Dear design office,

We lease service equipment to hotels and look after it with our own fitters. Our customers are short of night staff, so we need a delivery robot that takes one order from reception to a guest's door, lifts included, without floor markings. We would take 3,000 a year, at about €4,000 ex works.

It carries 10 kg in a locked compartment that takes a parcel 260 wide, 280 deep and 250 mm high. The compartment's floor should be at least 600 mm up, and a spilt half-litre drink must stay inside. Guests unlock it at a screen and stand close, so it should open or shut within 6 s and never press a finger with more than 100 N.

Keep it within 510 wide, 600 long and 1,200 mm high, and 65 kg empty. It must turn round inside a 750 mm circle, drive at 1.2 m/s on carpet and polished stone, climb 7 degree ramps and cross 10 mm sills. It must run nine hours between charges, at an average of 60 W.

Guests are rough. Expect a 150 N pull at the top of the compartment's door, 250 N leaning on the lower edge of the opening, a 200 N kick low on the side and a 50 N sideways push at the top.

It has to use our existing docks: two sprung contacts on the centreline, 98 and 128 mm above the floor. A bad docking pushes with 300 N.

A stop button must halt it from full speed within 0.7 m, whatever the software does. Staff must be able to wheel a dead robot away, and our fitters must be able to change the battery with the robot standing.

We understand you have machining, fabrication and assembly in house, with moulders, foundries, extruders, platers, spring makers and electronics firms on call.

Kind regards

# The design

**What the corridor asks**

At the brief's limits, 65 kg plus 10 kg on 7 degrees pull back with 75 x 9.81 x sin 7° = 90 N. Starting at 0.8 m/s² adds 60 N. Guests, docks and kicks set the other loads. The rear carries the door and stop button; the front carries the charging contacts and looks ahead.

**Rolling, turning and staying upright**

1. *Two driven wheels near the middle, with four castors.* The axle lies 30 mm behind the middle, so the body turns inside a circle of about 660 mm. With the driven wheels at the rear castors' place, the same body would sweep about 940 mm and miss the 750 mm limit.

2. *The driven wheels are sprung.* The castors stand 368 mm apart. At the foot of a 7 degree ramp, a rigid middle wheel would hang 184 x sin 3.5° = 11 mm in the air. Each wheel therefore sits on a trailing arm with 21 mm of travel down and 24 mm up. A spring of 2.4 N/mm, compressed by 40 mm, gives 96 N. Through the levers that is 96 x 167/135 = 119 N at the tyre, and the wheel's and arm's weight bring it to about 157 N. An anti-roll bar of 10 mm spring steel ties the arms, so soft springs don't mean a soft stance.

3. *Bought hub motors, 140 mm across.* The hill start needs 150 N x 0.07 m / 2 = 5.3 N m a wheel, against 8.5 N m rated. A separate geared motor would have only 42 mm between arm and battery tray. The hub also brings encoder, driver and brake in one bought unit, which serves the price.

4. *The arm's pivot lies ahead of the axle, and low.* It is 43 mm high and 135 mm ahead of the axle, so driving forward adds 43/135 = 0.32 of the drive force to the tyre's load. Braking takes the same share off, so the pivot is kept low. At a friction of 0.4 the pair passes 2 x 0.4 x 157 / (1 - 0.13) = 144 N. A loaded robot of 66 kg needs 132 N for the hill start and some 20 N more to roll, so at that friction it has to start a little more gently.

5. *Weight stays low.* An 8 mm steel plate carries castors, arms and posts. The flat battery hangs under it.

**A door that stays out of the guest's way**

6. *The door slides down.* A hinged leaf would swing some 330 mm into the guest's space, and a lid on top would take the screen's place. With the bay's floor near 680 mm, there is room below for 300 mm of travel.

7. *A screw with 10 mm lead, and a bolt.* At 540 rpm it gives 90 mm/s. A 2 mm lead would hold itself, but 300 mm in 6 s would take 1,500 rpm from a 600 rpm gear motor. The coarse screw can run backwards, so a sprung bolt locks the shut door.

8. *The pull goes into metal.* Two aluminium carriers, 6 x 30 mm, reach through slots beside the waist to a steel yoke on two profile rails. A steel bow joins their tops behind the door's edge. At the hole just above the yoke, each carrier sees 75 N x 321 mm / (2.4 x 30²/6) = 67 MPa.

9. *Fingers.* The current limit gives 49 N with half the screw's force lost. With only 30% lost it is 49/0.5 x 0.7 = 69 N. As the door opens, its own weight of about 2.3 kg adds 23 N, which makes 92 N. Soft safety edges lead the hard ones and turn the door back.

10. *Spills.* A loose tray with a 30 mm rim lies in a one-piece liner. A 5 mm upstand, sealed to the liner, guards the sill. Ribs under the sill stand on a steel bracket, which takes a leaning guest.

**Seeing, stopping and docking**

11. A lidar looks through a slit round the front. A depth camera under the brow sees the floor, sonars see glass, and four sensors look down for stairs.

12. The stop button's two contacts cut the wheel relays and the brake supply directly. Each brake holds 4 N m; the slope at the limit mass takes 90 x 0.07 / 2 = 3.2 N m. A 0.5 Ah reserve battery can hold the brakes off at 0.5 A for an hour, by a switch behind a soft flap.

13. The contacts stand on an insulating plate, backed by the bottom plate's edge and a steel bracket. If the bracket alone took 300 N at the upper contact, its screw line would see 300 x 22.5 / (29 x 3²/6) = 155 MPa.

**Making 3,000 a year**

- Skirts, panels, door, cap and liner: moulded ABS, 3 mm thick, with 0.6 degrees of draft or more. The volume carries the tools. One side panel serves both sides.
- Spill tray: vacuum-formed PP, as a shallow tray needs only one simple tool.
- Plate, arms, brackets and frame: laser-cut and mostly folded, with tapped holes or clinch nuts. A welded frame would need jigs and straightening; the price decides against it.
- Arms: bush seats reamed in line after bending.
- Seam bars and carriers: sawn aluminium bar. Posts, pins and bearing housings: turned.
- Boards are placed and reflowed. Wheels, castors, rails, screw, gear motor, battery, sensors, computers and screen are bought.

**Cables**

- Each wheel's lead leaves through its hollow axle and hangs in a free arch, which gives the arm its travel.
- Leads pass the decks in grommets and climb ahead of the bay in a duct. Those of skirts and cap have service loops or slack, so they are plugged with the cover standing off.

**Assembly and service**

1. Castors, arms with wheels, springs and roll bar go on the plate.
2. Add battery tray, front stop, contacts, power board, lidar and posts.
3. Add the deck with seam bars and switches, then the electronics.
4. Build the door drive between the side frames and set it on the deck.
5. Fit top deck, liner, tray, cap, waist and door.
6. Slide side and front panels up under the cap and screw their feet.
7. Slide in the battery, fit its rear stop and close with both skirts.

For a new battery, the rear skirt and one stop come off, and the pack slides out backwards.

**Check against the brief**

- Size: met, 458 x 529 x 1,061 mm over the bumper bead and the charging contacts. Turning circle: met, 660 mm.
- Mass: estimated at 50 to 56 kg; to be weighed.
- Parcel: met; 287 x 301 mm of flat tray and 270 mm of height at the entry. The 10 kg on the shelf is to be tested.
- Floor height: met, about 680 mm. Spill: met; on a level floor the tray keeps about 2.6 litres (31 x 32 x 2.6 cm). The 7 degree ramp sets its rim: climbing, a 14 mm rim would keep only about 31 x 9 x 1.2 / 2 = 170 cm³, and the rest could pass the low sill. The 30 mm rim keeps 31 x 21 x 2.8 / 2 = 910 cm³.
- Speed: met on stone; 164 rpm is needed and 210 rated. The drag on carpet has to be measured. Ramp: to be tested; a steady climb takes 79 N plus about 20 N to roll, against 144 N of grip at a friction of 0.4, and the tyres carry less at the ramp's foot.
- Sills: to be tested. Forward, it takes 10 mm with a run-up of 0.3 m/s. Backward, a loaded robot may stall on 10 mm, and has to turn round.
- Running time: 48 V x 12 Ah / 60 W = 9.6 h with a new pack; to be tested. Aged to 80% it gives 7.7 h, a miss, so it must grow to 9 x 60 / 48 / 0.8 = 14.1 Ah, for which room has to be found.
- Door time: met, about 5 s with a slow last 55 mm. Finger force: 92 N by working, as the door goes down; to be tested. That leaves out the momentum of motor and screw: the peak has to be worked out, and above 100 N the opening speed or current limit must fall.
- Door pull: 67 MPa in the carriers; the bow is estimated at 120 MPa and 1.3 mm. Both are to be tested, with the yoke, its screws and the rails.
- Leaning: one rib alone sees 250/(1.2 x 53) = 3.9 MPa, which is little; the bracket under it is to be tested.
- Kick: met in the seam bar, about 16 MPa, and 200 x 202 / (17 x 15²/6) = 63 MPa even without its stay, where the alloy yields at about 240; its stay and the skirt are to be tested.
- Sideways push: it should topple at about 75 N; to be tested. Missed against a hard lean: a person can still push it over, because the skirts leave no room for a wider castor track. Skirts, castors and wheels must move out by 25 mm a side, to 508 mm: that adds about 50 x 9.81 x 25 / 1,061 = 12 N, and the turning circle grows to about 690 mm. How plate and arms follow, and how the wider skirts meet the panels above, has to be worked out. It should then topple at about 75 + 12 = 87 N, which a leaning test must show; a harder lean stays a risk.
- Docking: contact heights met; 300 N is within the bracket's strength, but the 1.5 mm contact strips are to be tested. Even with both ends clamped, one sees 300 x 38.5 / 8 / (10 x 1.5²/6) = 385 MPa, near the yield of hard bronze, so a thicker strip or a block behind it has to be worked out.
- Stopping: 111 N of grip on 66 kg gives 0.43 m, plus 0.12 m while the brakes close; to be tested. Down 7 degrees only 111 - 79 + 20 = 52 N slow it, so from 1.2 m/s it takes about 1 m, a miss. The controller's 0.5 m/s on ramps is software, so a speed limit outside it must be added.
- Wheeling away: met, for up to an hour and only while the reserve battery holds its charge. With it flat the brakes stay shut, a miss: they need a release by hand or a socket for outside power. Battery change while standing: met.
- Price: not costed. Folded sheet, shared parts and bought hub wheels serve it.
- Route: not shown. Finding the way without floor markings is to be tested; lifts need a link to their controls, which has to be worked out with the hotels.

Other trade-offs: the slots beside the waist stay open. Finger safety is missed there: a child's finger can reach the moving carriers, so rubber lips must close the slots. Their shape has to be worked out and their drag on the door tested, as the current limit leaves only 49 - 23 = 26 N for it when the door rises, and can't be raised without pressing fingers harder. The floor sensors can stop it only at low speed, so camera and map must keep it from stairs. A sure stop before stairs at full speed is missed. As a fall could hurt someone below, a distance sensor that sees the floor beyond the 0.55 m stopping way must trip the stop circuit itself; its place and reach have to be worked out, so that 7 degree ramps down and lift gaps don't trip it. After a change of direction it starts gently until the castors have swung round.

I have yet to draw seven changes into the model below: the wider stance, the lips, the distance sensor, the ramp's speed limit, the second brake release, the larger pack and the stronger charging contacts. Its release waits for them all, as the first four protect people and the others meet the brief.

design.py (build123d, millimetres) builds the pieces and their assembly, and ends with product, the parts list, where each made piece names the folder of its shop programs. Its other words: bodies: what moves as one, the first standing still; joins: how the copies of a body hold; joints: a tree, each at 0 in the pose drawn; stops: copies that meet at the end of a range; couples: gears, screws, belts and cables; rolls: how it runs on the floor; springs: their two ends; cables: drawn only; order: each copy with the way it comes from, and how far; show: about six seconds of the product at work; along: threaded on before the wire is fixed; bends: pressed aside as the other moves; carries: the load of its use; yearly: how many are made in a year; spec: the ratings, loads, sizes and flows of such a product; drives: what moves each axis; tools: tool points with their payload; unit: two parts of one bought reducer or screw. Part 1 of 5:

FILE: design.py
"""Hotel delivery robot: two sprung hub wheels, four castors and one bay behind a door that slides down.

The door and the stop button face -y, the lidar +y. Covers and frame sheets share the robot's datum:
the floor under the middle of the body. The other pieces have origins of their own.
"""
import functools
import math

from build123d import *


# Plan of the body: crowned sides and ends, round corners
HALF_W, HALF_L = 225, 260
SIDE_R, END_R, CORNER_R = 1500, 2000, 75
WALL = 3  # of all covers
DRAFT = 0.6  # degrees
SLOPE = math.tan(math.radians(DRAFT))
SHUT_OFF = 3  # degrees, of edges along which the mould's halves close on each other
SHUT_SLOPE = math.tan(math.radians(SHUT_OFF))
EDGE_BREAK = 0.3  # brushed onto cut edges that a hand meets, where the piece is too long to tumble
COVE, RIB_ROOT_R = WALL / 2, 0.8  # radii in the inside corners between walls, and at the roots of ribs that bear load
SEAM = 0.6  # gap between two covers
SEAM_Y = 172  # where the side panels end
TAB_X, TAB_Y, WAIST_TAB_Y = 206.9, 236, 222  # faces of the frame that the covers' tabs lie on
TAB_W, TAB_END, LOW_TAB_Z, TOP_TAB_Z = 24, 8, 271, 972
TAB_PLAY = 0.5  # the upper tabs slip between the top deck and ribs of the cap
SIDE_TAB_Y, LOW_TAB_X, TOP_TAB_X, WAIST_TAB_X = 110, 75, 150, 130

# Skirts
SKIRT_Z, COLLAR_Z = 30, 281
BUMPER_PROUD, BUMPER_H, BUMPER_R = 4, 8, 3.5  # the bead round the hem is a pressure-sensitive edge
BUMPER_LEAD_X, BUMPER_NOTCH = 48, (4, 6)  # its lead passes a notch behind it
SEAM_SCREW_Y, SEAM_SCREW_Z = 5, (69, 219)
LAP_W, LAP_PLAY, LAP_HOLE = 11, 0.1, 5.3  # the skirts meet in half-laps, and the seam screws pass through both
SOUND_AT, SOUND_HOLE, SOUND_PITCH, SOUND_RINGS = (150, 126), 2, 4.3, 5  # pierced fields in front of the speakers
SLIT_Z, SLIT_END_Y, SLIT_APEX = (203, 240), 35, (33, 160)
LIDAR_GAP_L = 69  # opening in the slit's floor
SLIT_SCREW_AT = (213, 229)  # sunk in the slit's back wall
GROOVE_Z, GROOVE_END_Y, GROOVE_DEPTH = (227, 253), 130, 30
FLAP_Z, FLAP_SIZE, FLAP_T = sum(GROOVE_Z) / 2, (110, 26), 1.5  # soft cover in the groove's floor, over the main switch and the brake release
FLAP_HOLE, FLAP_RIM, FLAP_BEAD, FLAP_TAB = (104, 22), 7, 0.6, (8, 14)
BROW_Z, BROW_X, BROW_R, SCALLOP_Z, SCALLOP_X = 189, 94, 14, 98, 38
SCALLOP_LEAN, FLANK_ANGLE = 3.5, 36  # degrees
LIGHT_Z, LIGHT_X, LIGHT_Y = (161, 185), (85, 100), (200, 186)  # lower and upper edge
LENS_LEDGE, LENS_T, LENS_PLAY = 2.5, 1.6, 0.2  # the lens is glued into a rebate
LIGHT_TIP_R, LENS_TIP_R = 4, 4.6  # the lens's blunter inner tip leaves room for its gate's vestige
NOTCH_Z, NOTCH_W, NOTCH_DEPTH = 163, (90, 120), 20  # slanted scoop under the lidar
STOP_Z, STOP_WELL_D, STOP_WELL_DEPTH, STOP_HOLE = 162, (55, 44), 40, 22.3  # IEC 60947-5-1 panel hole
SONAR_SIZE, FRONT_SONAR_Z, REAR_SONAR_Z, CORNER_SONAR_X = (54, 22), 261, 207, 162
SONAR_DISH, SONAR_DISH_DEPTH = (68, 29), 0.9  # round the rear grille
GRILLE_T, GRILLE_BACK_Y, CORNER_GRILLE_BACK_Y, SONAR_PITCH = 1.5, 246, 224, 28
GRILLE_PLAY, GRILLE_SHOULDER, GRILLE_DIVIDER = 0.2, 1.2, 1.5
MESH_HOLE, MESH_WEB = 2.8, 1
CONTACT_Z, CONTACT_W, CONTACT_H, CONTACT_PROUD = (98, 128), 40, 10, 5
CONTACT_T, CONTACT_SEAT_Y, CONTACT_STUD_X, CONTACT_PLAY = 1.5, 248, 29, 1
FITTINGS_Z, JACK_Y, JACK_D = 264, 41, 8  # charging socket in the left collar, bush M8
BUTTON_Y, BUTTON_D, BUTTON_BEZEL = 21, 12, (14, 18)
FITTINGS_DEPTH = 12
LUG_X, LUG_Y, LUG_SIZE = (60, 110), 236, (1.3, 28)  # notched ribs that slide on to the edge of the bottom plate
LAMP_X, LAMP_Y, LAMP_Z, LAMP_PITCH, LAMP_SCREW_Z = 138, 224, 163, 50, 149  # light board

# Waist, door and front panel
WAIST_DEPTH, SILL_Z = 17, 680
LEDGE_Z, LEDGE_R, LEDGE_BLEND = COLLAR_Z + SEAM, 2.5, 2  # the waist's foot lies over the rear skirt
UPSTAND_W, UPSTAND_T, UPSTAND_H = 340, 2.4, 5  # on the sill: it keeps the tray and a spilt drink in the bay
SILL_SEAL, SILL_SEAL_FITTED, BRUSH_Z = (UPSTAND_W, 8, 3), 2, 634
SILL_RIB_X, SILL_RIB_Y, SILL_RIB_T = (22, 34, 62, 104, 136), 175, 1.2  # ribs under the sill, which stand on the top bracket
WAIST_SCREW_X, WAIST_SCREW_Z, WAIST_SEAT_Y = 95, 648, 234  # behind the door
DOOR_Z, DOOR_TOP, DOOR_STEP_Y, DOOR_GAP, DOOR_TRAVEL = 591, 979, (208, 238), 2, 300
CARRIER_X, CARRIER_SEAT_Y, DOOR_BOSS_Z = 202.5, 196, (665, 785, 905)
CARRIER_HOLE = 3.6  # ISO 273 coarse, for the scatter of the door's moulded bosses
BOW_Z, BOW_T, BOW_INSET, BOW_SCREW_X, BOW_END_Y = 952, 5, (3.5, 15), (30, 120), (179, 191)  # steel bow behind the door's top edge
BOW_LUG_W, BOW_LUG_T, BOW_NOTCH_X = 40, 1.8, -90
# Pressure-sensitive edges behind the door's top and foot and under its bow; each leads the hard edge that it guards
EDGE_T, EDGE_LAP, HEAD_EDGE_PROUD, FOOT_EDGE_PROUD, BOW_EDGE_SIZE, BOW_EDGE_END_Y = 4, 7, 6, 4, (7, 10), 199
SLOT_FOOT_Z = 320
RECESS_W, RECESS_FLOOR_W, RECESS_DEPTH, RECESS_ROOF_R = 246, 210, 24, 6
CAMERA_BROW = (RECESS_W + 4, RECESS_DEPTH + 2)  # where the front panel reaches up into the cap
LENS_HOLES_X, LENS_HOLE_D = (-26, 2, 34), 11
PINHOLE_X, PINHOLE_D = 18, 4  # for the camera's proximity sensor

# Cap
CAP_Z, EAVE_Z, RIDGE_Z, RIDGE_R, SHOULDER_ANGLE = 962, 1020, 1065, 300, 33
ROOF_ANGLE = 9
GLASS_SIZE, GLASS_T, GLASS_Y, LCD_SIZE = (290, 200), 2, -128, (236, 156)
PORT_AT, PORT_SIZE = (20, 1002), (14, 4)  # service slot in the left side
PORT_X, PORT_BODY, PORT_EAR_T, PORT_HOLES = WALL + 1 - HALF_W, (22, 10, 16), 3, (30, 11)  # the socket behind it
CAP_BOSSES = [(s * x, y) for x, y in ((132, -210), (70, 202)) for s in (-1, 1)]  # screwed from below, behind the door and the front panel
CAP_HOLE = 5.2  # in the top deck: the moulded bosses scatter by 1 across the diagonal
CAP_RESTS = [(-132, -46), (132, -46)]  # prop the screen on the top deck

# Bay
BAY_W, BAY_Z, BAY_BACK_Y, BAY_R, BAY_FLANGE_W = 336, (676, 982), 165, 20, 396
BAY_SCREW_X, BAY_SCREW_Z, BAY_CAMERA_Y = 188, (715, 945), -10
TRAY_SIZE, TRAY_H, TRAY_T, TRAY_DRAFT, TRAY_R = (316, 330), 30, 1.8, 12, 10
TRAY_Y, PAD_Y, PAD_SIZE = -6, 115, (280, 15, 4.5)  # the liner squeezes the pad to 3

# Chassis
PLATE_Z, PLATE_T, PLATE_INSET = 96, 8, 14
PLATE_TOP = PLATE_Z + PLATE_T
WHEEL_D, WHEEL_W, WHEEL_X, WHEEL_SLOT_X, WHEEL_SLOT_Y = 140, 45, 180, 105, (-90, 81)
AXLE_D, AXLE_FLATS, AXLE_BORE, AXLE_L = 16, 12, 7.5, 18  # M16 x 1.5
AXLE_Y, AXLE_Z = -30, WHEEL_D / 2  # behind the centre of mass, so that the springs press the nose down
TYRE_ROOM = 4  # between tyre and plate, over the arm's whole travel
CASTOR_AT, CASTOR_D, CASTOR_W, CASTOR_TREAD, CASTOR_TRAIL, CASTOR_PLATE, CASTOR_HOLES = (137, 184), 70, 60, 18, 22, 60, 46
CASTORS = [(sx * CASTOR_AT[0], sy * CASTOR_AT[1]) for sy in (-1, 1) for sx in (-1, 1)]
# The flat battery lies under the plate. With the rear skirt and one stop off, it is unplugged and slides out while the robot stands.
BATTERY_SIZE, BATTERY_Z, BATTERY_SHEET, BATTERY_SCREW_X, BATTERY_SCREW_Y = (120, 390, 58), 34, 2, 76, (-160, 0, 160)
# It lies between foam pads, which take a pack that is 2 wider or narrower; the stops' slots take 5 more or less in length.
BATTERY_PAD, BATTERY_PAD_Y = (100, 25, 6), 110  # squeezed to 4
SIDE_PAD, SIDE_PAD_FITTED, END_PAD, END_PAD_FITTED = (200, 25, 6), 4, (36, 20, 6), 4
BATTERY_STOP_Y, BATTERY_STOP_SIZE, BATTERY_STOP_T = BATTERY_SIZE[1] / 2 + END_PAD_FITTED, (40, 32, 38), 3
BATTERY_STOP_HOLES, BATTERY_STOP_SLIDE, BATTERY_STOP_SLOT = (22, 21), 5, (44, 17)
POST_D, POST_TAP = 16, 16
POSTS = [(s * x, y) for x, y in ((160, -110), (90, 95)) for s in (-1, 1)]
LIDAR_Y, LIDAR_W, LIDAR_Z, LIDAR_HEAD_D, LIDAR_SHEET, LIDAR_FOOT_Y = 195, 62, (158, 207, 238), 50, 3, 143
LIDAR_BACK, LIDAR_LEAD_Z, LIDAR_LEAD_HOLE = LIDAR_Y - LIDAR_W / 2, 138, 24
# The charging contacts stand on an insulating plate, which bears on the bottom plate's edge and on a steel bracket; the dock's pins are sprung
CONTACT_PLATE, CONTACT_STUD, CONTACT_NUT, CONTACT_NOTCH = (76, 50, 6), (3, 16), (3, 5.5, 2.4), (54, 226)
CONTACT_BACK_Y, CONTACT_SCREW_AT = CONTACT_SEAT_Y - CONTACT_T - CONTACT_PLATE[2], (9, 119)
CONTACT_BRACKET_W, CONTACT_BRACKET_T, CONTACT_FOOT_AT = 40, 3, (11, 221)
DROP_AT, DROP_SIZE, DROP_HOLES, DROP_NOSE_D = (68, 220), (24, 14, 12), 34, 11  # floor sensors, outside the circle that each castor sweeps
DROPS = [(sx * DROP_AT[0], sy * DROP_AT[1]) for sy in (-1, 1) for sx in (-1, 1)]
RESERVE_AT, RESERVE_SIZE, RESERVE_HOLES = (0, 72), (60, 50, 25), 72  # the battery that frees the brakes
SWITCH_X, SWITCH_Y, SWITCH_D, SWITCH_BUSH, SWITCH_LEVER = 26, -195, 12, 9, (5, 18, 15)  # lever: diameter, length, throw in degrees
MAIN_SWITCH_SIZE, RELEASE_SWITCH_SIZE = (36, 19, 40), (30, 19, 24)
SWITCH_SHEET, SWITCH_BRACKET_H, SWITCH_FOOT_X, SWITCH_FOOT_Y = 3, 28, (-90, -45), -179
SEAM_BAR, SEAM_BAR_Z = (15, 25), (57, 281)
STAY_T, STAY_W, STAY_AT, STAY_FOOT_X, STAY_FOOT_Y = 5, 14, (212, 126), (179, 197), -105
DOWEL_D, PIVOT_DOWEL_L, RAIL_DOWEL_L = 3.5, 14, 10  # slotted spring pins, ISO 8752

# Suspension
ARM_X, ARM_W, ARM_T, ARM_Z, ARM_WEB_Y = 130, 44, 4, (42, 88), (-92, 70)
ARM_NOTCH_W = 34  # in the inner cheek, open at the top: a socket reaches the axle nut through it, and the wheel's lead rises in it
# The arm is long and its pivot low: a tyre's load changes by a third of the force with which it drives or brakes.
PIVOT_Y, PIVOT_Z, EYE_R, FORK_L, FORK_DOWEL_Y = 105, 43, 11, 46, 16
ARM_DROOP, ARM_BUMP = 8.8, 10.6  # degrees: the wheel goes 21 down and 24 up; the foot of an 8 degree ramp takes 13
PIN_D, PIN_PLAY, BUSH_D, BUSH_FLANGE = 10, 0.04, 12, (18, 1)
CLIP_GROOVE, CLIP_D, CLIP_T = (8, 1.05), 16, 1  # DIN 6799
FORK_W = ARM_W + 2 * (BUSH_FLANGE[1] + 0.4 + ARM_T)
PIN_L, CLIP_X, END_CHAMFER = 62, FORK_W / 2 + 0.3, 0.6
# Each spring gives 96 N. With the wheel's own weight that puts 157 N on each tyre and leaves 235 N on the castors of the empty robot.
SPRING_Y, SPRING_D, SPRING_WIRE, SPRING_COILS, SPRING_FITTED, SPRING_FREE = -62, 30, 2.8, 13, 86, 126
SEAT_T, SEAT_H, SEAT_PLAY = 2, 5, 0.4
WEB_TOP = ARM_Z[0] + ARM_T
SPRING_Z = WEB_TOP + SEAT_T
BRIDGE_Z, BRIDGE_W, BRIDGE_T, BRIDGE_WALL_Y, BRIDGE_SCREW_Y = SPRING_Z + SPRING_FITTED + SEAT_T, 42, 5, -93, (-114, -134)
BUMP_BUFFER, DROOP_BUFFER, END_BUFFER = (20, 10, 6, 10), (15, 20, 4, 6), (15, 10, 4, 6)  # diameter, height, stud's thread and length
BUMP_Y, DROOP_Y = -104, 34
HOOK_AT, HOOK_Z, HOOK_W, HOOK_ROOT_R = (93, 45), 135, 24, 3
# The anti-roll bar's legs slide in an eye on each arm. It lets both wheels rise and fall together, and resists a difference with 21 N/mm at each tyre.
ROLL_D, ROLL_Y, ROLL_BEND_R, ROLL_END_Y = 10, 112, 45, 0
ROLL_BUSH_X, ROLL_BUSH_SIZE, ROLL_CLAMP_T, ROLL_CLAMP_HOLES = 64, (20, 28), 2, 52  # the bush is square, and as long as its clamp is wide
ROLL_Z, ROLL_EYE_Y, ROLL_EYE_R = PLATE_TOP + ROLL_BUSH_SIZE[1] / 2, 23, 11
WHEEL_PLUG_AT, WHEEL_PLUG_D, WHEEL_PLUG_L, WHEEL_LEAD_D = (45, -40), 11.5, 32, 6.8  # the plug passes the arm's hole and the axle nut
P_CLIP_W, P_CLIP_T, P_CLIP_REACH = 10, 1.2, 13

# Frame
DECK_Z, DECK_T = 287, 3
DECK_TOP = DECK_Z + DECK_T
TOP_DECK_Z, TOP_DECK_T = 986, 2
TOP_DECK_TOP = TOP_DECK_Z + TOP_DECK_T
FRAME_X, FRAME_T, FRAME_Y, FRAME_EDGE_X, FRAME_SCREW_X, FRAME_SCREW_Y = 175, 1.5, (-145, 171), 199, 190, (-125, 10, 145)
SHELF_Y, SHELF_SCREW_Y, SHELF_SCREW_Z = (-165, 165), (-95, 145), 662
DECK_GROMMETS, TOP_GROMMET, GROMMET_HOLE = [(0, -112), (0, 55)], (-140, 196), 40
DUCT_AT, DUCT_W, DUCT_Z = (-188, FRAME_Y[1] + 11), 22, (440, 860)

# Door drive
BULKHEAD_Y, BULKHEAD_T, BULKHEAD_Z = -148, 2, (301, 661)
DRIVE_Z = BULKHEAD_Z[0] + BULKHEAD_T  # motor and fixed bearing stand here
RAIL_X, RAIL_Z, RAIL_L, RAIL_SIZE, RAIL_PITCH = 150, 483, 350, (12, 8), 25
RAIL_DOWEL_SPAN, RAIL_DOWEL_PROUD = 300, 2.5  # the right rail lies against two pins
CARRIAGE_SIZE, CARRIAGE_HOLES = (27, 45.4, 13), 20
YOKE_T, YOKE_Z, YOKE_MID_Z, YOKE_SCREW_Z = 5, (613, 655), 633, (628, 647)
YOKE_Y = BULKHEAD_Y - CARRIAGE_SIZE[2] - YOKE_T  # its face toward the door
CARRIER_SIZE, CARRIER_Z, CARRIER_TAP = (6, CARRIER_SEAT_Y + YOKE_Y), (622, BOW_Z), 11
LEAD_Y, LEAD_D, LEAD, JOURNAL_D, JOURNAL_FLAT = -193, 10, 10, 8, 7
NUT_D, NUT_L, NUT_FLANGE, NUT_PCD = 16, 24, (36, 4), 26
NUT_FLOAT = 1  # each way on its shoulder screws: the rails alone guide the door
BEARING_D, BEARING_W = 22, 7  # 608
HOUSING_D, HOUSING_H, HOUSING_MOUTH, HOUSING_PCD = 38, 8.5, 18, 30
TOP_BRACKET_Z, TOP_BRACKET_W, TOP_BRACKET_SCREW_X = YOKE_Z[1] + END_BUFFER[1], 280, (35, 100)
DOOR_STOP_X = -42
PULLEY_TEETH, BELT_PITCH, BELT_L, BELT_W, PULLEY_D, PULLEY_L, PULLEY_HUB = 24, 3, 225, 9, 22.16, 20.2, (16, 7.5)  # HTD 3M
PULLEY_Z = DRIVE_Z - 3
MOTOR_X = (BELT_L - PULLEY_TEETH * BELT_PITCH) / 2
MOTOR_D, MOTOR_L, MOTOR_PILOT, MOTOR_PCD = 36, 104, 22, 28
MOTOR_PLATE, MOTOR_PLATE_HOLES, MOTOR_SLIDE = (68, 40), 52, (-4, 1)  # the plate slides in to take the belt, and out to tension it
MOTOR_Z = DRIVE_Z + BULKHEAD_T
BOLT_X, BOLT_Z, BOLT_D, BOLT_TRAVEL, BOLT_BITE, SOLENOID_SIZE = -85, 622, 6, 6, 4.5, (30, 24, 42)
STRIKE_W, STRIKE_L, STRIKE_ANGLE = 20, 23, 15  # a tab of the yoke, which pushes the bolt back as the door shuts
LIMIT_X, LIMIT_SIZE = -120, (18, 30, 10)
EDGE_LEAD_Z, EDGE_LEAD_CLIPS = 658, ((-110, 500), (-80, 500), (-80, 330))  # the edges' lead passes the left carrier, and hangs in a loop from clips in the waist

# Electrics
BOARD_T, STANDOFF_H = 1.6, 10
POWER_AT, POWER_SIZE = (0, -148), (160, 90)
CONTROL_AT, CONTROL_SIZE = (100, -20), (120, 130)
LAMP_SIZE = (76, 40)
POWER_SOCKETS = {"battery": (62, -12), "left wheel": (-30, 32), "right wheel": (4, 32), "stop": (-72, -20), "controller": (-72, 24),
                 "dock": (65, 33), "charger": (53, 33), "24 V": (40, 36), "12 V": (28, 36)}
XT60_PIN, XT30_PIN = 3.6, 2.5  # half the pitch of these plugs
CONTROL_SOCKETS = {"supply": (24, 56), "fan": (2, 58), "front lights": (-14, 58), "front sonars": (-42, 40), "computer": (-42, 23), "left wheel": (-42, 7), "right wheel": (-42, -11),
                   "rear sonar": (-42, -28), "rear lights": (-42, -44), "stop": (-28, -57), "lower limit": (-10, -58), "upper limit": (6, -58), "bolt": (22, -58), "motor": (42, -34),
                   "power board": (42, -8), "battery": (42, 12), "front bumper": (-53, 40), "floor sensors": (-53, 23), "reserve": (-53, 5), "release": (-53, -12),
                   "rear bumper": (-53, -28), "door edges": (-53, -44)}
LAMP_SOCKETS = {"in": (-9, -13.5), "out": (9, -13.5)}
COMPUTER_AT, COMPUTER_SIZE, COMPUTER_HOLES = (-105, -15), (110, 130, 45), (80, 144)
CONVERTER_X, CONVERTER_Y, CONVERTER_SIZE, CONVERTER_HOLES = 108, 165, (74, 74, 32), 88
FAN_AT, FAN_SIZE, FAN_HOLES = (0, 120), (60, 25), 50
TABLET_AT, TABLET_SIZE = (0, 80), (120, 80)  # the display's computer
SPEAKER_AT, SPEAKER_SIZE, SPEAKER_HOLES, SPEAKER_CONE = (192, -SOUND_AT[0]), (28, 48, 48), 60, 40
CAMERA_SIZE, CAMERA_HOLES, CAMERA_FOLD_Y, CAMERA_UP = (90, 25, 20), 45, 225, 8
BAY_CAMERA_SIZE, BAY_CAMERA_HOLES = (38, 30, 4), 28
ANTENNA_AT = (80, 110)
COMPUTER_PORTS = (-44, -22, 0, 22, 44)
ACTIVE_AREA = (217, 136)  # 10.1 inch, 16:10
STOP_TRAVEL = 5


# ---------------------------------------------------------------- sketches and bodies that pieces share

LOW = (Align.CENTER, Align.CENTER, Align.MIN)
HIGH = (Align.CENTER, Align.CENTER, Align.MAX)
CUT, KEEP = Mode.SUBTRACT, Mode.INTERSECT


def at_x(x):
    """Sketch plane with (y, z); it extrudes toward +x."""
    return Plane.YZ.offset(x)


def at_y(y):
    """Sketch plane with (x, z); it extrudes toward -y."""
    return Plane.XZ.offset(-y)


def at_z(z):
    return Plane.XY.offset(z)


def both(half):
    return (-half, half)


def block(xs, ys, zs):
    (x0, x1), (y0, y1), (z0, z1) = sorted(xs), sorted(ys), sorted(zs)
    return Solid.make_box(x1 - x0, y1 - y0, z1 - z0, Plane((x0, y0, z0)))


def outline(plane, points, radius=0, grow=0):
    """A polygon, with its corners rounded or its sides moved outward."""
    area = sum(a[0] * b[1] - a[1] * b[0] for a, b in zip(points, [*points[1:], points[0]]))
    with BuildSketch(plane) as sketch:
        Polygon(*(points if area > 0 else points[::-1]), align=None)
        if grow:
            offset(amount=grow, kind=Kind.INTERSECTION)
        if radius:
            fillet(sketch.vertices(), radius)
    return sketch.sketch


def pads(plane, centres, width, height, radius=0):
    """Rectangles; a radius of half the height makes them ovals."""
    with BuildSketch(plane) as sketch:
        with Locations(*centres):
            if radius >= height / 2:
                SlotOverall(width, height)
            elif radius:
                RectangleRounded(width, height, radius)
            else:
                Rectangle(width, height)
    return sketch.sketch


def discs(plane, centres, diameter):
    with BuildSketch(plane) as sketch:
        with Locations(*centres):
            Circle(diameter / 2)
    return sketch.sketch


def plan(inset, z):
    """The body's outline, moved inward by inset."""
    side, end = Vector(HALF_W - SIDE_R, 0), Vector(0, HALF_L - END_R)
    a, b, apart = SIDE_R - CORNER_R, END_R - CORNER_R, (end - side).length
    turn = math.degrees(math.acos((a * a + apart * apart - b * b) / (2 * a * apart)))
    corner = side + (end - side).normalized().rotate(Axis.Z, turn) * a
    p = side + (corner - side).normalized() * (SIDE_R - inset)
    q = end + (corner - end).normalized() * (END_R - inset)
    with BuildSketch(at_z(z)) as sketch:
        with BuildLine():
            for s in (1, -1):
                ThreePointArc((s * p.X, -s * p.Y), (s * (HALF_W - inset), 0), (s * p.X, s * p.Y))
                RadiusArc((s * p.X, s * p.Y), (s * q.X, s * q.Y), inset - CORNER_R)
                ThreePointArc((s * q.X, s * q.Y), (0, s * (HALF_L - inset)), (-s * q.X, s * q.Y))
                RadiusArc((-s * q.X, s * q.Y), (-s * p.X, s * p.Y), inset - CORNER_R)
        make_face()
    return sketch.sketch


@functools.cache
def column(inset, z0=-60, z1=1150):
    with BuildPart() as body:
        extrude(plan(inset, z0), z1 - z0)
    return body.part


def end_y(x, inset):
    """Where the crowned end lies at x."""
    return HALF_L - END_R + math.sqrt((END_R - inset) ** 2 - x * x)


def band(z0, z1, y0, y1, slope):
    """A layer across the whole width: z0 to z1 at y0, opening by slope toward y1."""
    rise = abs(y1 - y0) * slope
    with BuildPart() as layer:
        extrude(outline(at_x(0), [(y0, z0), (y1, z0 - rise), (y1, z1 + rise), (y0, z1)]), HALF_L + 60, both=True)
    return layer.part


def folded(plane, points, t, radius=None):
    """The section of a sheet, t thick, that is bent along this middle line; the inside radius is t unless given."""
    radius, line = radius or t, [Vector(p) for p in points]
    ways = [(b - a).normalized() for a, b in zip(line, line[1:])]
    turns = list(zip([ways[0], *ways], [*ways, ways[-1]]))
    mitres = [(a + b).rotate(Axis.Z, 90) * (t / 2 / (1 + a.dot(b))) for a, b in turns]
    with BuildSketch(plane) as section:
        Polygon(*[p - m for p, m in zip(line, mitres)], *[p + m for p, m in zip(line, mitres)][::-1], align=None)
        for p, m, (a, b) in list(zip(line, mitres, turns))[1:-1]:
            inward = m * math.copysign(1, a.cross(b).Z)
            fillet(section.vertices().sort_by_distance(p + inward)[0], radius)
            fillet(section.vertices().sort_by_distance(p - inward)[0], radius + t)
    return section.sketch


def mirrored(half):
    """A line or outline from its half at +x."""
    return [(-x, y) for x, y in half[::-1]] + half


def half_section(*steps, bore=0):
    """For a revolve about z: steps of (diameter, from, to)."""
    rim = [(d / 2, z) for d, z0, z1 in steps for z in (z0, z1)]
    return outline(Plane.XZ, [(bore / 2, rim[0][1]), *rim, (bore / 2, rim[-1][1])])


def corners(centre, width, length):
    return [(centre[0] + x, centre[1] + y) for x in both(width / 2) for y in both(length / 2)]


def board_holes(centre, size):
    return corners(centre, size[0] - 10, size[1] - 10)


def ring(centre, diameter, count, start):
    turns = [math.radians(start + k * 360 / count) for k in range(count)]
    return [(centre[0] + diameter / 2 * math.cos(a), centre[1] + diameter / 2 * math.sin(a)) for a in turns]


# ---------------------------------------------------------------- where the fasteners sit

UP, DOWN, RIGHT, LEFT, AHEAD, BACK = (0, 0, 1), (0, 0, -1), (1, 0, 0), (-1, 0, 0), (0, 1, 0), (0, -1, 0)
SIDES = (-1, 1)  # left, right


def facing(point, way):
    """A place whose z points along way."""
    return Plane(point, x_dir=AHEAD if abs(Vector(way).X) > 0.9 else RIGHT, z_dir=way).location


def on_z(points, z, way):
    return [facing((x, y, z), way) for x, y in points]


def on_y(points, y, way):
    return [facing((x, y, z), way) for x, z in points]


def on_sides(points, x, out=1):
    return [facing((s * x, y, z), (s * out, 0, 0)) for s in SIDES for y, z in points]


def grid(us, vs):
    return [(u, v) for u in us for v in vs]


CAMERA_PLACE = Pos(0, CAMERA_FOLD_Y, TOP_DECK_Z) * Rot(45, 0, 0) * Pos(0, CAMERA_UP, 0)
LAMP_PLACES = [Rot(0, 0, turn) * Pos(x, LAMP_Y - BOARD_T, LAMP_Z) * Rot(90, 180, 0) for turn in (0, 180) for x in both(LAMP_X)]
# On the rear skirt, square to its skin
BUTTON_PLACE = Pos(HALF_W, 0, FITTINGS_Z) * Rot(0, 0, DRAFT) * facing((0, BUTTON_Y, 0), RIGHT)
JACK_PLACE = Pos(HALF_W - SIDE_R, 0, FITTINGS_Z) * Rot(0, 0, math.degrees(JACK_Y / SIDE_R)) * facing((SIDE_R, 0, 0), RIGHT)
FITTING_HOLES = [(Plane(BUTTON_PLACE), BUTTON_D + 0.2), (Plane(JACK_PLACE), JACK_D + 0.2)]
RAIL_HOLES = [(k + 0.5) * RAIL_PITCH - RAIL_L / 2 for k in range(RAIL_L // RAIL_PITCH)]
LIMIT_Z = (YOKE_MID_Z - DOOR_TRAVEL, YOKE_MID_Z)
POWER_Z, CONTROL_Z, TABLET_Z = PLATE_TOP + STANDOFF_H, DECK_Z + STANDOFF_H, TOP_DECK_Z + STANDOFF_H
SOCKET, BUTTON, TAPPING, SHOULDER = "ISO4762 M", "ISO7380 M", "TAPPING ", "low-head shoulder screw"
SHOULDERS = {3: (4, 4.1), 4: (5, 3.1)}  # by thread: diameter and length
SPRING_SEATS = [facing((x, SPRING_Y, z), way) for z, way in ((WEB_TOP, UP), (BRIDGE_Z, DOWN)) for x in both(ARM_X)]
BATTERY_STOPS = [Pos(0, y, PLATE_TOP) * Rot(0, 0, 180) for y in (BATTERY_STOP_Y + BATTERY_STOP_T, -BATTERY_STOP_Y)]
BATTERY_STOP_SEATS = grid(both(BATTERY_STOP_HOLES[0] / 2), BATTERY_STOP_HOLES[1:])
PIVOT_DOWELS = grid(both(ARM_X), [PIVOT_Y + d for d in both(FORK_DOWEL_Y)])
P_CLIPS = [Pos(s * WHEEL_PLUG_AT[0], WHEEL_PLUG_AT[1] - WHEEL_PLUG_L / 2, PLATE_TOP) * Rot(0, 0, 90 - 90 * s) for s in SIDES]
RAIL_DOWELS = grid([RAIL_X + (RAIL_SIZE[0] + DOWEL_D) / 2], [RAIL_Z + d for d in both(RAIL_DOWEL_SPAN / 2)])
PORT_BOSSES = [(PORT_X + PORT_HOLES[1], PORT_AT[0] + d) for d in both(PORT_HOLES[0] / 2)]
# On a skirt and on the door, as they are drawn
LAP_HOLES = [Plane(facing((s * HALF_W, s * SEAM_SCREW_Y, z), (s, 0, 0))) for s in SIDES for z in SEAM_SCREW_Z]
BOW_SEATS = [(s * x, end_y(x, sum(BOW_INSET) / 2)) for s in SIDES for x in BOW_SCREW_X]
BOW_TOP = BOW_Z + BOW_T

# name: kind, diameter, length, and the place of each head's underside
# All threads of the chassis, the suspension and the door drive take medium threadlocker; those at plastic covers stay dry.
SCREWS = {
    "Castor screw": (BUTTON, 5, 8, on_z([p for c in CASTORS for p in corners(c, CASTOR_HOLES, CASTOR_HOLES)], PLATE_Z - 2, DOWN)),
    "Pivot screw": (SOCKET, 5, 16, on_z([(s * ARM_X + d, PIVOT_Y) for s in SIDES for d in both(7)], PLATE_TOP, UP)),
    "Bridge screw": (SOCKET, 5, 12, on_z(grid(both(ARM_X), BRIDGE_SCREW_Y), PLATE_TOP + BRIDGE_T, UP)),
    "Seat screw": (BUTTON, 4, 10, [p * Pos(0, 0, SEAT_T) for p in SPRING_SEATS]),
    "Tray screw": (BUTTON, 5, 8, on_z(grid(both(BATTERY_SCREW_X), BATTERY_SCREW_Y), PLATE_Z - BATTERY_SHEET, DOWN)),
    "Battery stop screw": (BUTTON, 5, 10, [p * Pos(*at, BATTERY_STOP_T) for p in BATTERY_STOPS for at in BATTERY_STOP_SEATS]),
    "Post foot screw": (BUTTON, 6, 20, on_z(POSTS, PLATE_Z, DOWN)),
    "Post head screw": (BUTTON, 6, 16, on_z(POSTS, DECK_TOP, UP)),
    "Lidar foot screw": (BUTTON, 5, 8, on_z(grid(both(18), [LIDAR_FOOT_Y]), PLATE_TOP + LIDAR_SHEET, UP)),
    "Lidar screw": (BUTTON, 3, 8, on_y(corners((0, LIDAR_Z[0] + 24), 40, 30), LIDAR_BACK - LIDAR_SHEET, BACK)),
    "Power board screw": (BUTTON, 3, 6, on_z(board_holes(POWER_AT, POWER_SIZE), POWER_Z + BOARD_T, UP)),
    "Bar screw": (BUTTON, 4, 12, on_sides(grid(both(6.5), [LOW_TAB_Z]), TAB_X - DECK_T, -1)),
    "Stay foot screw": (SOCKET, 5, 12, on_z([(s * x, s * STAY_FOOT_Y) for s in SIDES for x in STAY_FOOT_X], PLATE_TOP + STAY_T, UP)),
    "Stay head screw": (BUTTON, 4, 12, [facing((s * STAY_AT[0], -s * (SEAM_BAR[1] / 2 + STAY_T), STAY_AT[1]), (0, -s, 0)) for s in SIDES]),
    "Controller screw": (BUTTON, 3, 6, on_z(board_holes(CONTROL_AT, CONTROL_SIZE), CONTROL_Z + BOARD_T, UP)),
    "Computer screw": (BUTTON, 4, 8, on_z(corners(COMPUTER_AT, *COMPUTER_HOLES), DECK_TOP + 2, UP)),
    "Converter screw": (BUTTON, 4, 8, on_z([(s * CONVERTER_X + d, CONVERTER_Y) for s in SIDES for d in both(CONVERTER_HOLES / 2)], DECK_TOP + 2, UP)),
    "Fan screw": (SOCKET, 4, 30, on_z(corners(FAN_AT, FAN_HOLES, FAN_HOLES)[::3], DECK_TOP + FAN_SIZE[1], UP)),
    "Frame foot screw": (BUTTON, 5, 8, on_z(grid(both(FRAME_SCREW_X), FRAME_SCREW_Y), DECK_TOP + FRAME_T, UP)),
    "Frame head screw": (BUTTON, 5, 8, on_z(grid(both(FRAME_SCREW_X), FRAME_SCREW_Y[::2]), TOP_DECK_TOP, UP)),
    "Bulkhead screw": (BUTTON, 5, 8, on_sides(grid([BULKHEAD_Y + 16], (BULKHEAD_Z[0] + 35, BULKHEAD_Z[1] - 25)), FRAME_X + FRAME_T)),
    "Shelf screw": (BUTTON, 5, 8, on_sides(grid(SHELF_SCREW_Y, [SHELF_SCREW_Z]), FRAME_X + FRAME_T)),
    "Rail screw": (SOCKET, 3, 8, on_y(grid(both(RAIL_X), [RAIL_Z + RAIL_HOLES[k] for k in (0, 2, 5, 8, 11, 13)]), BULKHEAD_Y - 3.5, BACK)),
    "Carriage screw": (BUTTON, 3, 8, on_y([p for x in both(RAIL_X) for p in corners((x, YOKE_MID_Z), CARRIAGE_HOLES, CARRIAGE_HOLES)], YOKE_Y, BACK)),
    "Lead nut screw": (SHOULDER, 3, 9, on_z(ring((0, LEAD_Y), NUT_PCD, 4, 45), YOKE_Z[1] + SHOULDERS[3][1], UP)),
    "Lower housing screw": (BUTTON, 3, 8, on_z(ring((0, LEAD_Y), HOUSING_PCD, 3, 0), BULKHEAD_Z[0], DOWN)),
    "Upper housing screw": (BUTTON, 3, 8, on_z(ring((0, LEAD_Y), HOUSING_PCD, 3, 0), TOP_BRACKET_Z, DOWN)),
    "Motor screw": (BUTTON, 3, 8, on_z(ring((MOTOR_X, LEAD_Y), MOTOR_PCD, 4, 45), DRIVE_Z, DOWN)),
    "Motor plate screw": (BUTTON, 4, 6, on_z([(MOTOR_X + d, LEAD_Y) for d in both(MOTOR_PLATE_HOLES / 2)], BULKHEAD_Z[0], DOWN)),
    "Top bracket screw": (BUTTON, 4, 8, on_y([(s * x, BULKHEAD_Z[1] - 10) for s in SIDES for x in TOP_BRACKET_SCREW_X], BULKHEAD_Y + 2 * BULKHEAD_T, AHEAD)),
    "Solenoid screw": (BUTTON, 3, 6, on_y([(BOLT_X + d, BOLT_Z) for d in both(10)], BULKHEAD_Y, BACK)),
    "Limit screw": (BUTTON, 3, 14, on_y([(LIMIT_X, z + d) for z in LIMIT_Z for d in both(10)], BULKHEAD_Y - LIMIT_SIZE[2], BACK)),
    "Camera screw": (BUTTON, 3, 6, [CAMERA_PLACE * Pos(x, 4, TOP_DECK_T) for x in both(CAMERA_HOLES / 2)]),
    "Bay camera screw": (BUTTON, 3, 8, on_z(grid(both(BAY_CAMERA_HOLES / 2), [BAY_CAMERA_Y]), TOP_DECK_TOP + BAY_CAMERA_SIZE[2], UP)),
    "Speaker screw": (BUTTON, 3, 6, on_z(corners((0, SPEAKER_AT[1]), 2 * SPEAKER_AT[0], SPEAKER_HOLES), PLATE_TOP + 2, UP)),
    "Display computer screw": (BUTTON, 3, 6, on_z(board_holes(TABLET_AT, TABLET_SIZE), TABLET_Z + BOARD_T, UP)),
    "Liner screw": (BUTTON, 4, 8, on_y(grid(both(BAY_SCREW_X), BAY_SCREW_Z), -SEAM_Y, BACK)),
    "Waist foot screw": (BUTTON, 4, 8, on_y(grid(both(WAIST_TAB_X), [LOW_TAB_Z]), -WAIST_TAB_Y - WALL, BACK)),
    "Waist head screw": (BUTTON, 4, 8, on_y(grid(both(WAIST_SCREW_X), [WAIST_SCREW_Z]), -WAIST_SEAT_Y - WALL, BACK)),
    "Door screw": (SOCKET, 3, 35, on_y(grid(both(CARRIER_X), DOOR_BOSS_Z), YOKE_Y, AHEAD)),
    "Bow screw": (BUTTON, 3, 6, on_z([(x, -y) for x, y in BOW_SEATS], BOW_TOP + BOW_LUG_T, UP)),
    "Bow end screw": (BUTTON, 3, 14, on_z(grid(both(CARRIER_X), [-y for y in BOW_END_Y]), BOW_TOP, UP)),
    "Yoke screw": (SOCKET, 3, 12, on_y(grid(both(CARRIER_X), YOKE_SCREW_Z), YOKE_Y + YOKE_T, AHEAD)),
    "Side foot screw": (BUTTON, 4, 8, on_sides(grid(both(SIDE_TAB_Y), [LOW_TAB_Z]), TAB_X + WALL)),
    "Front foot screw": (BUTTON, 4, 8, on_y(grid(both(LOW_TAB_X), [LOW_TAB_Z]), TAB_Y + WALL, AHEAD)),
    "Cap screw": (BUTTON, 4, 8, on_z(CAP_BOSSES, TOP_DECK_Z, DOWN)),
    "Slit screw": (BUTTON, 4, 12, on_y(grid(both(SLIT_SCREW_AT[0]), SLIT_SCREW_AT[1:]), SEAM_BAR[1] / 2 + WALL, AHEAD)),
    "Seam screw": (SHOULDER, 4, 11, [plane.location for plane in LAP_HOLES]),  # the shoulder seats on the bar, so the plastic isn't crushed
    "Service socket screw": (TAPPING, 2.9, 9.5, on_z(PORT_BOSSES, PORT_AT[1] - PORT_EAR_T / 2, DOWN)),
    "Light board screw": (TAPPING, 2.9, 9.5, [p * Pos(x, LAMP_SCREW_Z - LAMP_Z, 0) * Rot(180, 0, 0) for p in LAMP_PLACES for x in both(LAMP_PITCH / 2)]),
    "Contact screw": (BUTTON, 4, 10, on_y(grid(both(CONTACT_SCREW_AT[0]), CONTACT_SCREW_AT[1:]), CONTACT_SEAT_Y - CONTACT_T, AHEAD)),
    "Contact bracket screw": (BUTTON, 5, 10, on_z(grid(both(CONTACT_FOOT_AT[0]), CONTACT_FOOT_AT[1:]), PLATE_TOP + CONTACT_BRACKET_T, UP)),
    "Roll clamp screw": (BUTTON, 5, 8, on_z(corners((0, ROLL_Y), 2 * ROLL_BUSH_X, ROLL_CLAMP_HOLES), PLATE_TOP + ROLL_CLAMP_T, UP)),
    "P-clip screw": (BUTTON, 4, 8, [p * Pos(P_CLIP_REACH, 0, 2 * P_CLIP_T) for p in P_CLIPS]),
    "Floor sensor screw": (BUTTON, 3, 6, on_z([(x + d, y) for x, y in DROPS for d in both(DROP_HOLES / 2)], PLATE_TOP + 2, UP)),
    "Reserve screw": (BUTTON, 4, 8, on_z(grid(both(RESERVE_HOLES / 2), RESERVE_AT[1:]), PLATE_TOP + 2, UP)),
    "Switch bracket screw": (BUTTON, 4, 8, on_z(grid(SWITCH_FOOT_X, [SWITCH_FOOT_Y]), DECK_TOP, UP)),
}

# Screws that end in clinch nuts: how much lies between head and nut, and the sheet that holds the nuts (left, right)
FRAMES = ("Left frame-1", "Right frame-1")
CLINCHED = {
    "Computer screw": (2 + DECK_T, "Deck-1"), "Converter screw": (2 + DECK_T, "Deck-1"), "Fan screw": (FAN_SIZE[1] + DECK_T, "Deck-1"),
    "Frame foot screw": (FRAME_T + DECK_T, "Deck-1"), "Waist foot screw": (WALL + DECK_T, "Deck-1"),
    "Side foot screw": (WALL + DECK_T, "Deck-1"), "Front foot screw": (WALL + DECK_T, "Deck-1"),
    "Frame head screw": (TOP_DECK_T + FRAME_T, *FRAMES), "Liner screw": (WALL + FRAME_T, *FRAMES),
    "Bulkhead screw": (FRAME_T + BULKHEAD_T, "Bulkhead-1"), "Top bracket screw": (2 * BULKHEAD_T, "Bulkhead-1"),
    "Shelf screw": (2 * FRAME_T, "Shelf-1"), "Waist head screw": (WALL + BULKHEAD_T, "Top bracket-1"),
    "Rail screw": (3.5 + BULKHEAD_T, "Bulkhead-1"), "Limit screw": (LIMIT_SIZE[2] + BULKHEAD_T, "Bulkhead-1"),
    "Pivot screw": (PLATE_T + ARM_T, "Pivot bracket-1", "Pivot bracket-2"), "Motor plate screw": (2 * BULKHEAD_T, "Motor plate-1"),
    "Bay camera screw": (BAY_CAMERA_SIZE[2] + TOP_DECK_T, "Top deck-1"),
}
BUMP_BUFFERS = on_z(grid(both(ARM_X), [BUMP_Y]), WEB_TOP, UP)
DOOR_BUFFERS = [facing((DOOR_STOP_X, YOKE_Y + YOKE_T / 2, DRIVE_Z), UP), facing((DOOR_STOP_X, LEAD_Y, TOP_BRACKET_Z), DOWN)]
# The buffers' studs and the spring seats' screws end in clinch nuts too. By thread: place, thickness and name of the sheet
ARMS = ("Left arm-1", "Right arm-1")
STUDS = {BUMP_BUFFER[2]: list(zip(BUMP_BUFFERS, (ARM_T, ARM_T), ARMS)),
         END_BUFFER[2]: [*zip(DOOR_BUFFERS, (BULKHEAD_T, BULKHEAD_T), ("Bulkhead-1", "Top bracket-1")),
                         *zip(SPRING_SEATS, (ARM_T, ARM_T, BRIDGE_T, BRIDGE_T), (*ARMS, "Spring bridge-1", "Spring bridge-2"))]}
CLINCH_NUT = {3: (4.2, 6.3, 1.5), 4: (5.4, 7.9, 2), 5: (6.4, 8.7, 2), 6: (8.7, 11, 4)}  # shank, body, height
CLEARANCE = {2.9: 3.2, 3: 3.4, 4: 4.5, 5: 5.5, 6: 6.6}  # ISO 273, medium
STANDOFFS = ([(p, "Deck-1") for p in on_z(board_holes(CONTROL_AT, CONTROL_SIZE), DECK_Z, UP)]
             + [(p, "Top deck-1") for p in on_z(board_holes(TABLET_AT, TABLET_SIZE), TOP_DECK_Z, UP)])


def clinch_nuts(size):
    """Place and sheet of each clinch nut of that size."""
    seats = [(p, grip, sheets[-1] if p.position.X > 0 else sheets[0])
             for name, (grip, *sheets) in CLINCHED.items() if SCREWS[name][1] == size for p in SCREWS[name][3]]
    return [(p * Pos(0, 0, -grip) * Rot(180, 0, 0), sheet) for p, grip, sheet in seats + STUDS.get(size, [])]


def holes(clear=(), tapped=(), clinched=(), beyond=1):
    """The holes that these sets of screws need in a sheet, cut so far beyond their tips."""
    cutters = []
    for names, width in ((clear, CLEARANCE.get), (tapped, float), (clinched, lambda d: CLINCH_NUT[d][0])):
        for _, d, length, places in (SCREWS[name + " screw"] for name in names):
            cutters += [Solid.make_cylinder(width(d) / 2, length + beyond, Plane(p).offset(-length - beyond)) for p in places]
    return cutters


# ---------------------------------------------------------------- covers
# A *_body(inset) is the skin as one solid; with inset = WALL it is the room inside.
# Skirts, waist and door are drawn with their outside toward +y.

@functools.cache
def scallop_body(inset):
    """The face under the lights, which leans in toward the brow and fades out on the sides."""
    return column(inset - 0.5, 60, 230).translate((0, -0.5, 0)).rotate(Axis((0, HALF_L, SCALLOP_Z), (1, 0, 0)), SCALLOP_LEAN)


def seam_draft(inset):
    """What the skirts' sides keep within, so that they have draft beside the seam."""
    with BuildPart() as wedge:
        extrude(outline(at_z(-60), mirrored([(HALF_W - inset + 300 * SLOPE, -300), (HALF_W - inset - 300 * SLOPE, 300)])), 440)
    return wedge.part


@functools.cache
def skirt_body(inset):
    field = [(10, SCALLOP_Z - 10), (HALF_L, SCALLOP_Z - 10), (HALF_L, BROW_Z), (10, BROW_Z)]
    foot, head = (Vector(x, HALF_L - x * x / (2 * END_R), z) for x, z in ((SCALLOP_X, SCALLOP_Z), (BROW_X, BROW_Z)))
    flank = Plane(foot, z_dir=Vector(AHEAD).cross(head - foot).rotate(Axis((0, 0, 0), head - foot), FLANK_ANGLE))
    with BuildPart() as scallop:
        extrude(outline(at_y(HALF_L + 1), field, grow=inset), 130, taper=DRAFT)
        split(bisect_by=flank.offset(-inset))  # the bevelled flank of the V
        fillet(scallop.faces().filter_by(flank)[0].edges().sort_by(Axis.Z)[-1], BROW_R + inset)
        add(scallop_body(inset), mode=CUT)
    with BuildPart() as body:
        add(column(inset, -60, 380))
        add(seam_draft(inset), mode=KEEP)
        add([scallop.part, scallop.part.mirror(Plane.YZ)], mode=CUT)
    return body.part

def light_field(grow, tip=LIGHT_TIP_R):
    """What a light's window cuts out of the +x corner."""
    (z0, z1), (x0, x1), (y0, y1) = LIGHT_Z, LIGHT_X, LIGHT_Y
    with BuildPart() as field:
        with BuildSketch(at_y(HALF_L)) as window:
            add(outline(Plane.XY, [(x0, z0), (HALF_L, z0), (HALF_L, z1), (x1, z1)], grow=grow))
            fillet(window.vertices().sort_by_distance((x0, z0))[0], tip)
            fillet(window.vertices().sort_by_distance((x1, z1))[0], BROW_R + grow)
        extrude(amount=100, taper=DRAFT)
        extrude(outline(at_x(0), [(y0 + 3, z0 - 5), (300, z0 - 5), (300, z1 + 5), (y1 - 3, z1 + 5)], grow=grow), 300, mode=KEEP)
    return field.part


def sonar_field(x, z, grow=0, back=HALF_L - 45):
    """An oval that widens inward."""
    w, h = (v + 2 * grow for v in SONAR_SIZE)
    with BuildPart() as field:
        extrude(pads(at_y(HALF_L + 1), [(x, z)], w, h, h / 2), HALF_L + 1 - back, taper=-DRAFT)
    return field.part


@functools.cache
def front_skirt_body(inset):
    (z0, z1), (apex_x, apex_y) = SLIT_Z, SLIT_APEX
    edge_y = SLIT_END_Y - 20 * (apex_y - SLIT_END_Y) / (HALF_W - apex_x)
    fan = [(apex_x, apex_y), (HALF_W + 20, edge_y), (HALF_W + 20, 300)]
    with BuildPart() as slit:
        extrude(outline(at_z(z0 - 20), fan + [(-x, y) for x, y in fan[::-1]], grow=inset), 80)
        add(band(z0 - inset, z1 + inset, 0, 300, SLOPE), mode=KEEP)
        fillet([e for e in slit.edges() if e.center().Y < apex_y + 1 and abs((e % 0).Z) < 0.5], COVE + inset)
    with BuildPart() as body:
        add(skirt_body(inset))
        add(slit.part, mode=CUT)
        if inset == WALL:
            fillet(body.edges(Select.NEW), COVE)
        extrude(discs(at_y(SEAM_BAR[1] / 2 + WALL - inset), grid(both(SLIT_SCREW_AT[0]), SLIT_SCREW_AT[1:]), 8.6 + 1.3 * inset), -40, taper=-DRAFT, mode=CUT)
        loft([outline(at_z(z), [(-w / 2 - 6, HALF_L + 9), (-w / 2, y), (w / 2, y), (w / 2 + 6, HALF_L + 9)], grow=1.1 * inset)
              for z, w, y in ((NOTCH_Z - 8, NOTCH_W[0], HALF_L + 4), (z0, NOTCH_W[1], HALF_L - NOTCH_DEPTH))], ruled=True, mode=CUT)
        if inset == WALL:
            fillet(body.edges(Select.NEW), COVE)
    return body.part


@functools.cache
def rear_skirt_body(inset):
    mouth, floor = STOP_WELL_D
    with BuildPart() as groove:
        add(band(GROOVE_Z[0] - inset, GROOVE_Z[1] + inset, GROOVE_END_Y - inset, 300, SLOPE))
        add(column(GROOVE_DEPTH + inset), mode=CUT)
        fillet([e for e in groove.edges() if any(column(0).is_inside(v) for v in e.vertices())], COVE + inset)
    with BuildPart() as well:
        with Locations(Plane((0, HALF_L + 1, STOP_Z), z_dir=(0, -1, 0))):
            Cone(mouth / 2 + inset, floor / 2 + inset, STOP_WELL_DEPTH + 1 + inset, align=LOW)
        fillet(well.edges().sort_by(Axis.Y)[0], COVE + inset)
    with BuildPart() as body:
        add(skirt_body(inset))
        add(groove.part, mode=CUT)
        if inset == WALL:
            fillet(body.edges(Select.NEW), COVE)
        add(well.part, mode=CUT)
        fillet(body.edges(Select.NEW), COVE if inset else 2)
        if not inset:  # round the groove's lips
            level = [e for e in body.edges() if e.length > 30 and min(abs(e.center().Z - z) for z in GROOVE_Z) < 2]
            fillet([e for e in level if e.center().Y > GROOVE_END_Y + 5 and not column(1).is_inside(e.center())], 2)
    return body.part


def skirt_shell(body, drilled):
    """What both skirts have: wall, light windows, posts for the light boards, notched ribs, a rebate at +x and a tongue at -x."""
    lamp_posts = [(s * (LAMP_X + d), LAMP_SCREW_Z) for s in (-1, 1) for d in both(LAMP_PITCH / 2)]
    middle, jaw = PLATE_Z + PLATE_T / 2, PLATE_T / 2 + 0.2
    lap, inner, taper = HALF_W - WALL / 2, HALF_W - WALL, LAP_W * SLOPE
    with BuildPart() as notch:
        half = [(LUG_Y - 1, jaw + 3), (LUG_Y + 3, jaw), (HALF_L, jaw - 0.2)]
        extrude(outline(at_x(0), [(y, middle - h) for y, h in half] + [(y, middle + h) for y, h in half[::-1]]), HALF_W, both=True)
        add(column(PLATE_INSET - 0.3), mode=KEEP)
    with BuildPart() as inside:
        extrude(pads(at_y(LUG_Y), [(s * x, middle) for s in SIDES for x in LUG_X], *LUG_SIZE), LUG_Y - HALF_L, taper=-DRAFT)
        add(notch.part, mode=CUT)
        extrude(discs(at_y(LAMP_Y), lamp_posts, 6), LAMP_Y - HALF_L, taper=-DRAFT)
        extrude(discs(at_y(LAMP_Y), lamp_posts, 2.4), -24, taper=DRAFT, mode=CUT)
        add(skirt_body(WALL / 2), mode=KEEP)
    with BuildPart() as window:
        add(light_field(0))
        add(scallop_body(LENS_T), mode=CUT)
        add(light_field(-LENS_LEDGE))
    with BuildPart() as shell:
        add(body(0))
        add(body(WALL), mode=CUT)
        add(band(SKIRT_Z, COLLAR_Z, SEAM / 2, 300, 0), mode=KEEP)
        add([window.part, window.part.mirror(Plane.YZ)], mode=CUT)
        add(inside.part)
        extrude(outline(at_z(SKIRT_Z), [(inner - 1, 0), (lap, 0), (lap - taper, LAP_W + SEAM), (inner - 1, LAP_W + SEAM)]), COLLAR_Z - SKIRT_Z, mode=CUT)
        tongue = [(-inner, SEAM / 2), (LAP_PLAY - lap, SEAM / 2), (LAP_PLAY - lap + taper, 1 - LAP_W), (LAP_PLAY - lap + 0.5, -LAP_W), (-inner - taper, -LAP_W)]
        extrude(outline(at_z(COLLAR_Z), tongue), SKIRT_Z + 8 - COLLAR_Z)
        extrude(pads(at_y(HALF_L), [(BUMPER_LEAD_X, SKIRT_Z)], BUMPER_NOTCH[0], 2 * BUMPER_NOTCH[1], 1.5), 2 * WALL, mode=CUT)
        if drilled:
            for plane in LAP_HOLES:
                extrude(discs(plane, [(0, 0)], LAP_HOLE), -WALL - 1, mode=CUT)
    return shell.part


def lidar_gap():
    """The opening by which the lidar enters the slit from behind."""
    x, back, front = LIDAR_W / 2 + 1.5, SLIT_APEX[1] - 10, SLIT_APEX[1] + LIDAR_GAP_L
    with BuildPart() as gap:
        extrude(outline(at_z(SLIT_Z[0] - 10), mirrored([(x + (front - back) * SHUT_SLOPE, back), (x, front)])), SLIT_Z[1] - SLIT_Z[0] + 9)
    return gap.part


def make_front_skirt(drilled=True):
    with BuildPart() as skirt:
        add(skirt_shell(front_skirt_body, drilled))
        for x in (-CORNER_SONAR_X, 0, CORNER_SONAR_X):
            add(sonar_field(x, FRONT_SONAR_Z), mode=CUT)
        extrude(discs(at_y(SEAM_BAR[1] / 2), grid(both(SLIT_SCREW_AT[0]), SLIT_SCREW_AT[1:]), 4.5), -WALL, mode=CUT)
        add(lidar_gap(), mode=CUT)
        extrude(pads(at_y(HALF_L), [(0, z) for z in CONTACT_Z], CONTACT_W + 2 * CONTACT_PLAY, CONTACT_H + 2 * CONTACT_PLAY), 2 * WALL, mode=CUT)
    return skirt.part


def make_rear_skirt(drilled=True):
    sound_holes = [SOUND_AT, *[p for k in range(1, SOUND_RINGS + 1) for p in ring(SOUND_AT, 2 * k * SOUND_PITCH, 6 * k, 0)]]
    with BuildPart() as skirt:
        add(skirt_shell(rear_skirt_body, drilled))
        extrude(discs(at_x(0), sound_holes, SOUND_HOLE), HALF_W, both=True, mode=CUT)
        extrude(pads(at_y(HALF_L - GROOVE_DEPTH + 1), [(0, FLAP_Z)], *FLAP_HOLE, 4), 2 * WALL, mode=CUT)
        extrude(pads(at_y(HALF_L + 0.1), [(0, REAR_SONAR_Z)], *SONAR_DISH, SONAR_DISH[1] / 2), SONAR_DISH_DEPTH + 0.1, taper=55, mode=CUT)
        add(sonar_field(0, REAR_SONAR_Z, back=HALF_L - 6), mode=CUT)
        extrude(discs(at_y(HALF_L - STOP_WELL_DEPTH), [(0, STOP_Z)], STOP_HOLE), WALL, mode=CUT)
        if drilled:
            for plane, d in FITTING_HOLES:
                extrude(discs(plane, [(0, 0)], d), 2 * WALL, both=True, mode=CUT)
    return skirt.part


def make_switch_flap():
    """It is pulled out by its tab; the bead on its rim catches behind the skirt."""
    floor, (w, h) = HALF_L - GROOVE_DEPTH, FLAP_HOLE
    tip, catch = at_y(floor - FLAP_RIM), end_y(w / 2, GROOVE_DEPTH + WALL) - 0.1
    with BuildPart() as flap:
        extrude(pads(tip, [(0, 0)], *FLAP_SIZE, 3), -2 * FLAP_RIM)
        add(column(GROOVE_DEPTH - FLAP_T), mode=KEEP)
        add(column(GROOVE_DEPTH), mode=CUT)
        room = pads(tip, [(0, 0)], w - 2 * FLAP_T, h - 2 * FLAP_T, 4 - FLAP_T)
        extrude(pads(tip, [(0, 0)], w, h, 4) - room, -FLAP_RIM - 0.2)
        extrude(pads(tip, [(0, 0)], w + 2 * FLAP_BEAD, h + 2 * FLAP_BEAD, 4 + FLAP_BEAD) - room, tip.origin.Y - catch)
        chamfer(flap.faces().sort_by(Axis.Y)[0].outer_wire().edges(), 1)
        extrude(pads(at_y(floor + FLAP_T / 2), [(0, 0)], FLAP_T, FLAP_TAB[1]), -FLAP_TAB[0], taper=1)
    return flap.part


@functools.cache
def make_right_lens():
    with BuildPart() as lens:
        add(light_field(-LENS_PLAY, LENS_TIP_R))
        add(scallop_body(0), mode=KEEP)
        add(scallop_body(LENS_T), mode=CUT)
    return lens.part


def make_left_lens():
    with BuildPart() as lens:
        mirror(make_right_lens(), Plane.YZ)
    return lens.part


def grille_room(x, back):
    with BuildPart() as room:
        add(sonar_field(x, 0, -GRILLE_T, back))
        add(column(GRILLE_T), mode=KEEP)
        extrude(pads(at_y(end_y(x, 0)), [(x, 0)], GRILLE_DIVIDER, 2 * SONAR_SIZE[1]), end_y(x, 0) - back, taper=DRAFT, mode=CUT)
    return room.part


def grille(x, back):
    """An oval cup with a mesh for its face and a wall between sender and receiver. Its shoulder is glued to the inside of the skirt."""
    straight, pitch = (SONAR_SIZE[0] - SONAR_SIZE[1]) / 2, MESH_HOLE + MESH_WEB
    reach = (SONAR_SIZE[1] - pitch) / 2 - GRILLE_T + 0.1
    half = [((GRILLE_DIVIDER + pitch) / 2 + i * pitch * math.cos(math.radians(30)), (k + i % 2 / 2) * pitch) for i in range(7) for k in range(-2, 3)]
    mesh = [(x + u, z) for u, z in mirrored(half) if math.hypot(max(abs(u) - straight, 0), z) < reach]
    with BuildPart() as cup:
        add(sonar_field(x, 0, GRILLE_SHOULDER, back))
        add(column(WALL), mode=KEEP)
        add(sonar_field(x, 0, -GRILLE_PLAY, back))
        add(column(0), mode=KEEP)
        add(grille_room(x, back - 1), mode=CUT)
        with BuildSketch(at_y(HALF_L + 1)), Locations(*mesh):
            RegularPolygon(MESH_HOLE / 2, 6, major_radius=False)
        extrude(amount=HALF_L - back, mode=CUT)
    return cup.part


def make_middle_grille():
    return grille(0, GRILLE_BACK_Y)


def make_corner_grille():
    return grille(CORNER_SONAR_X, CORNER_GRILLE_BACK_Y)
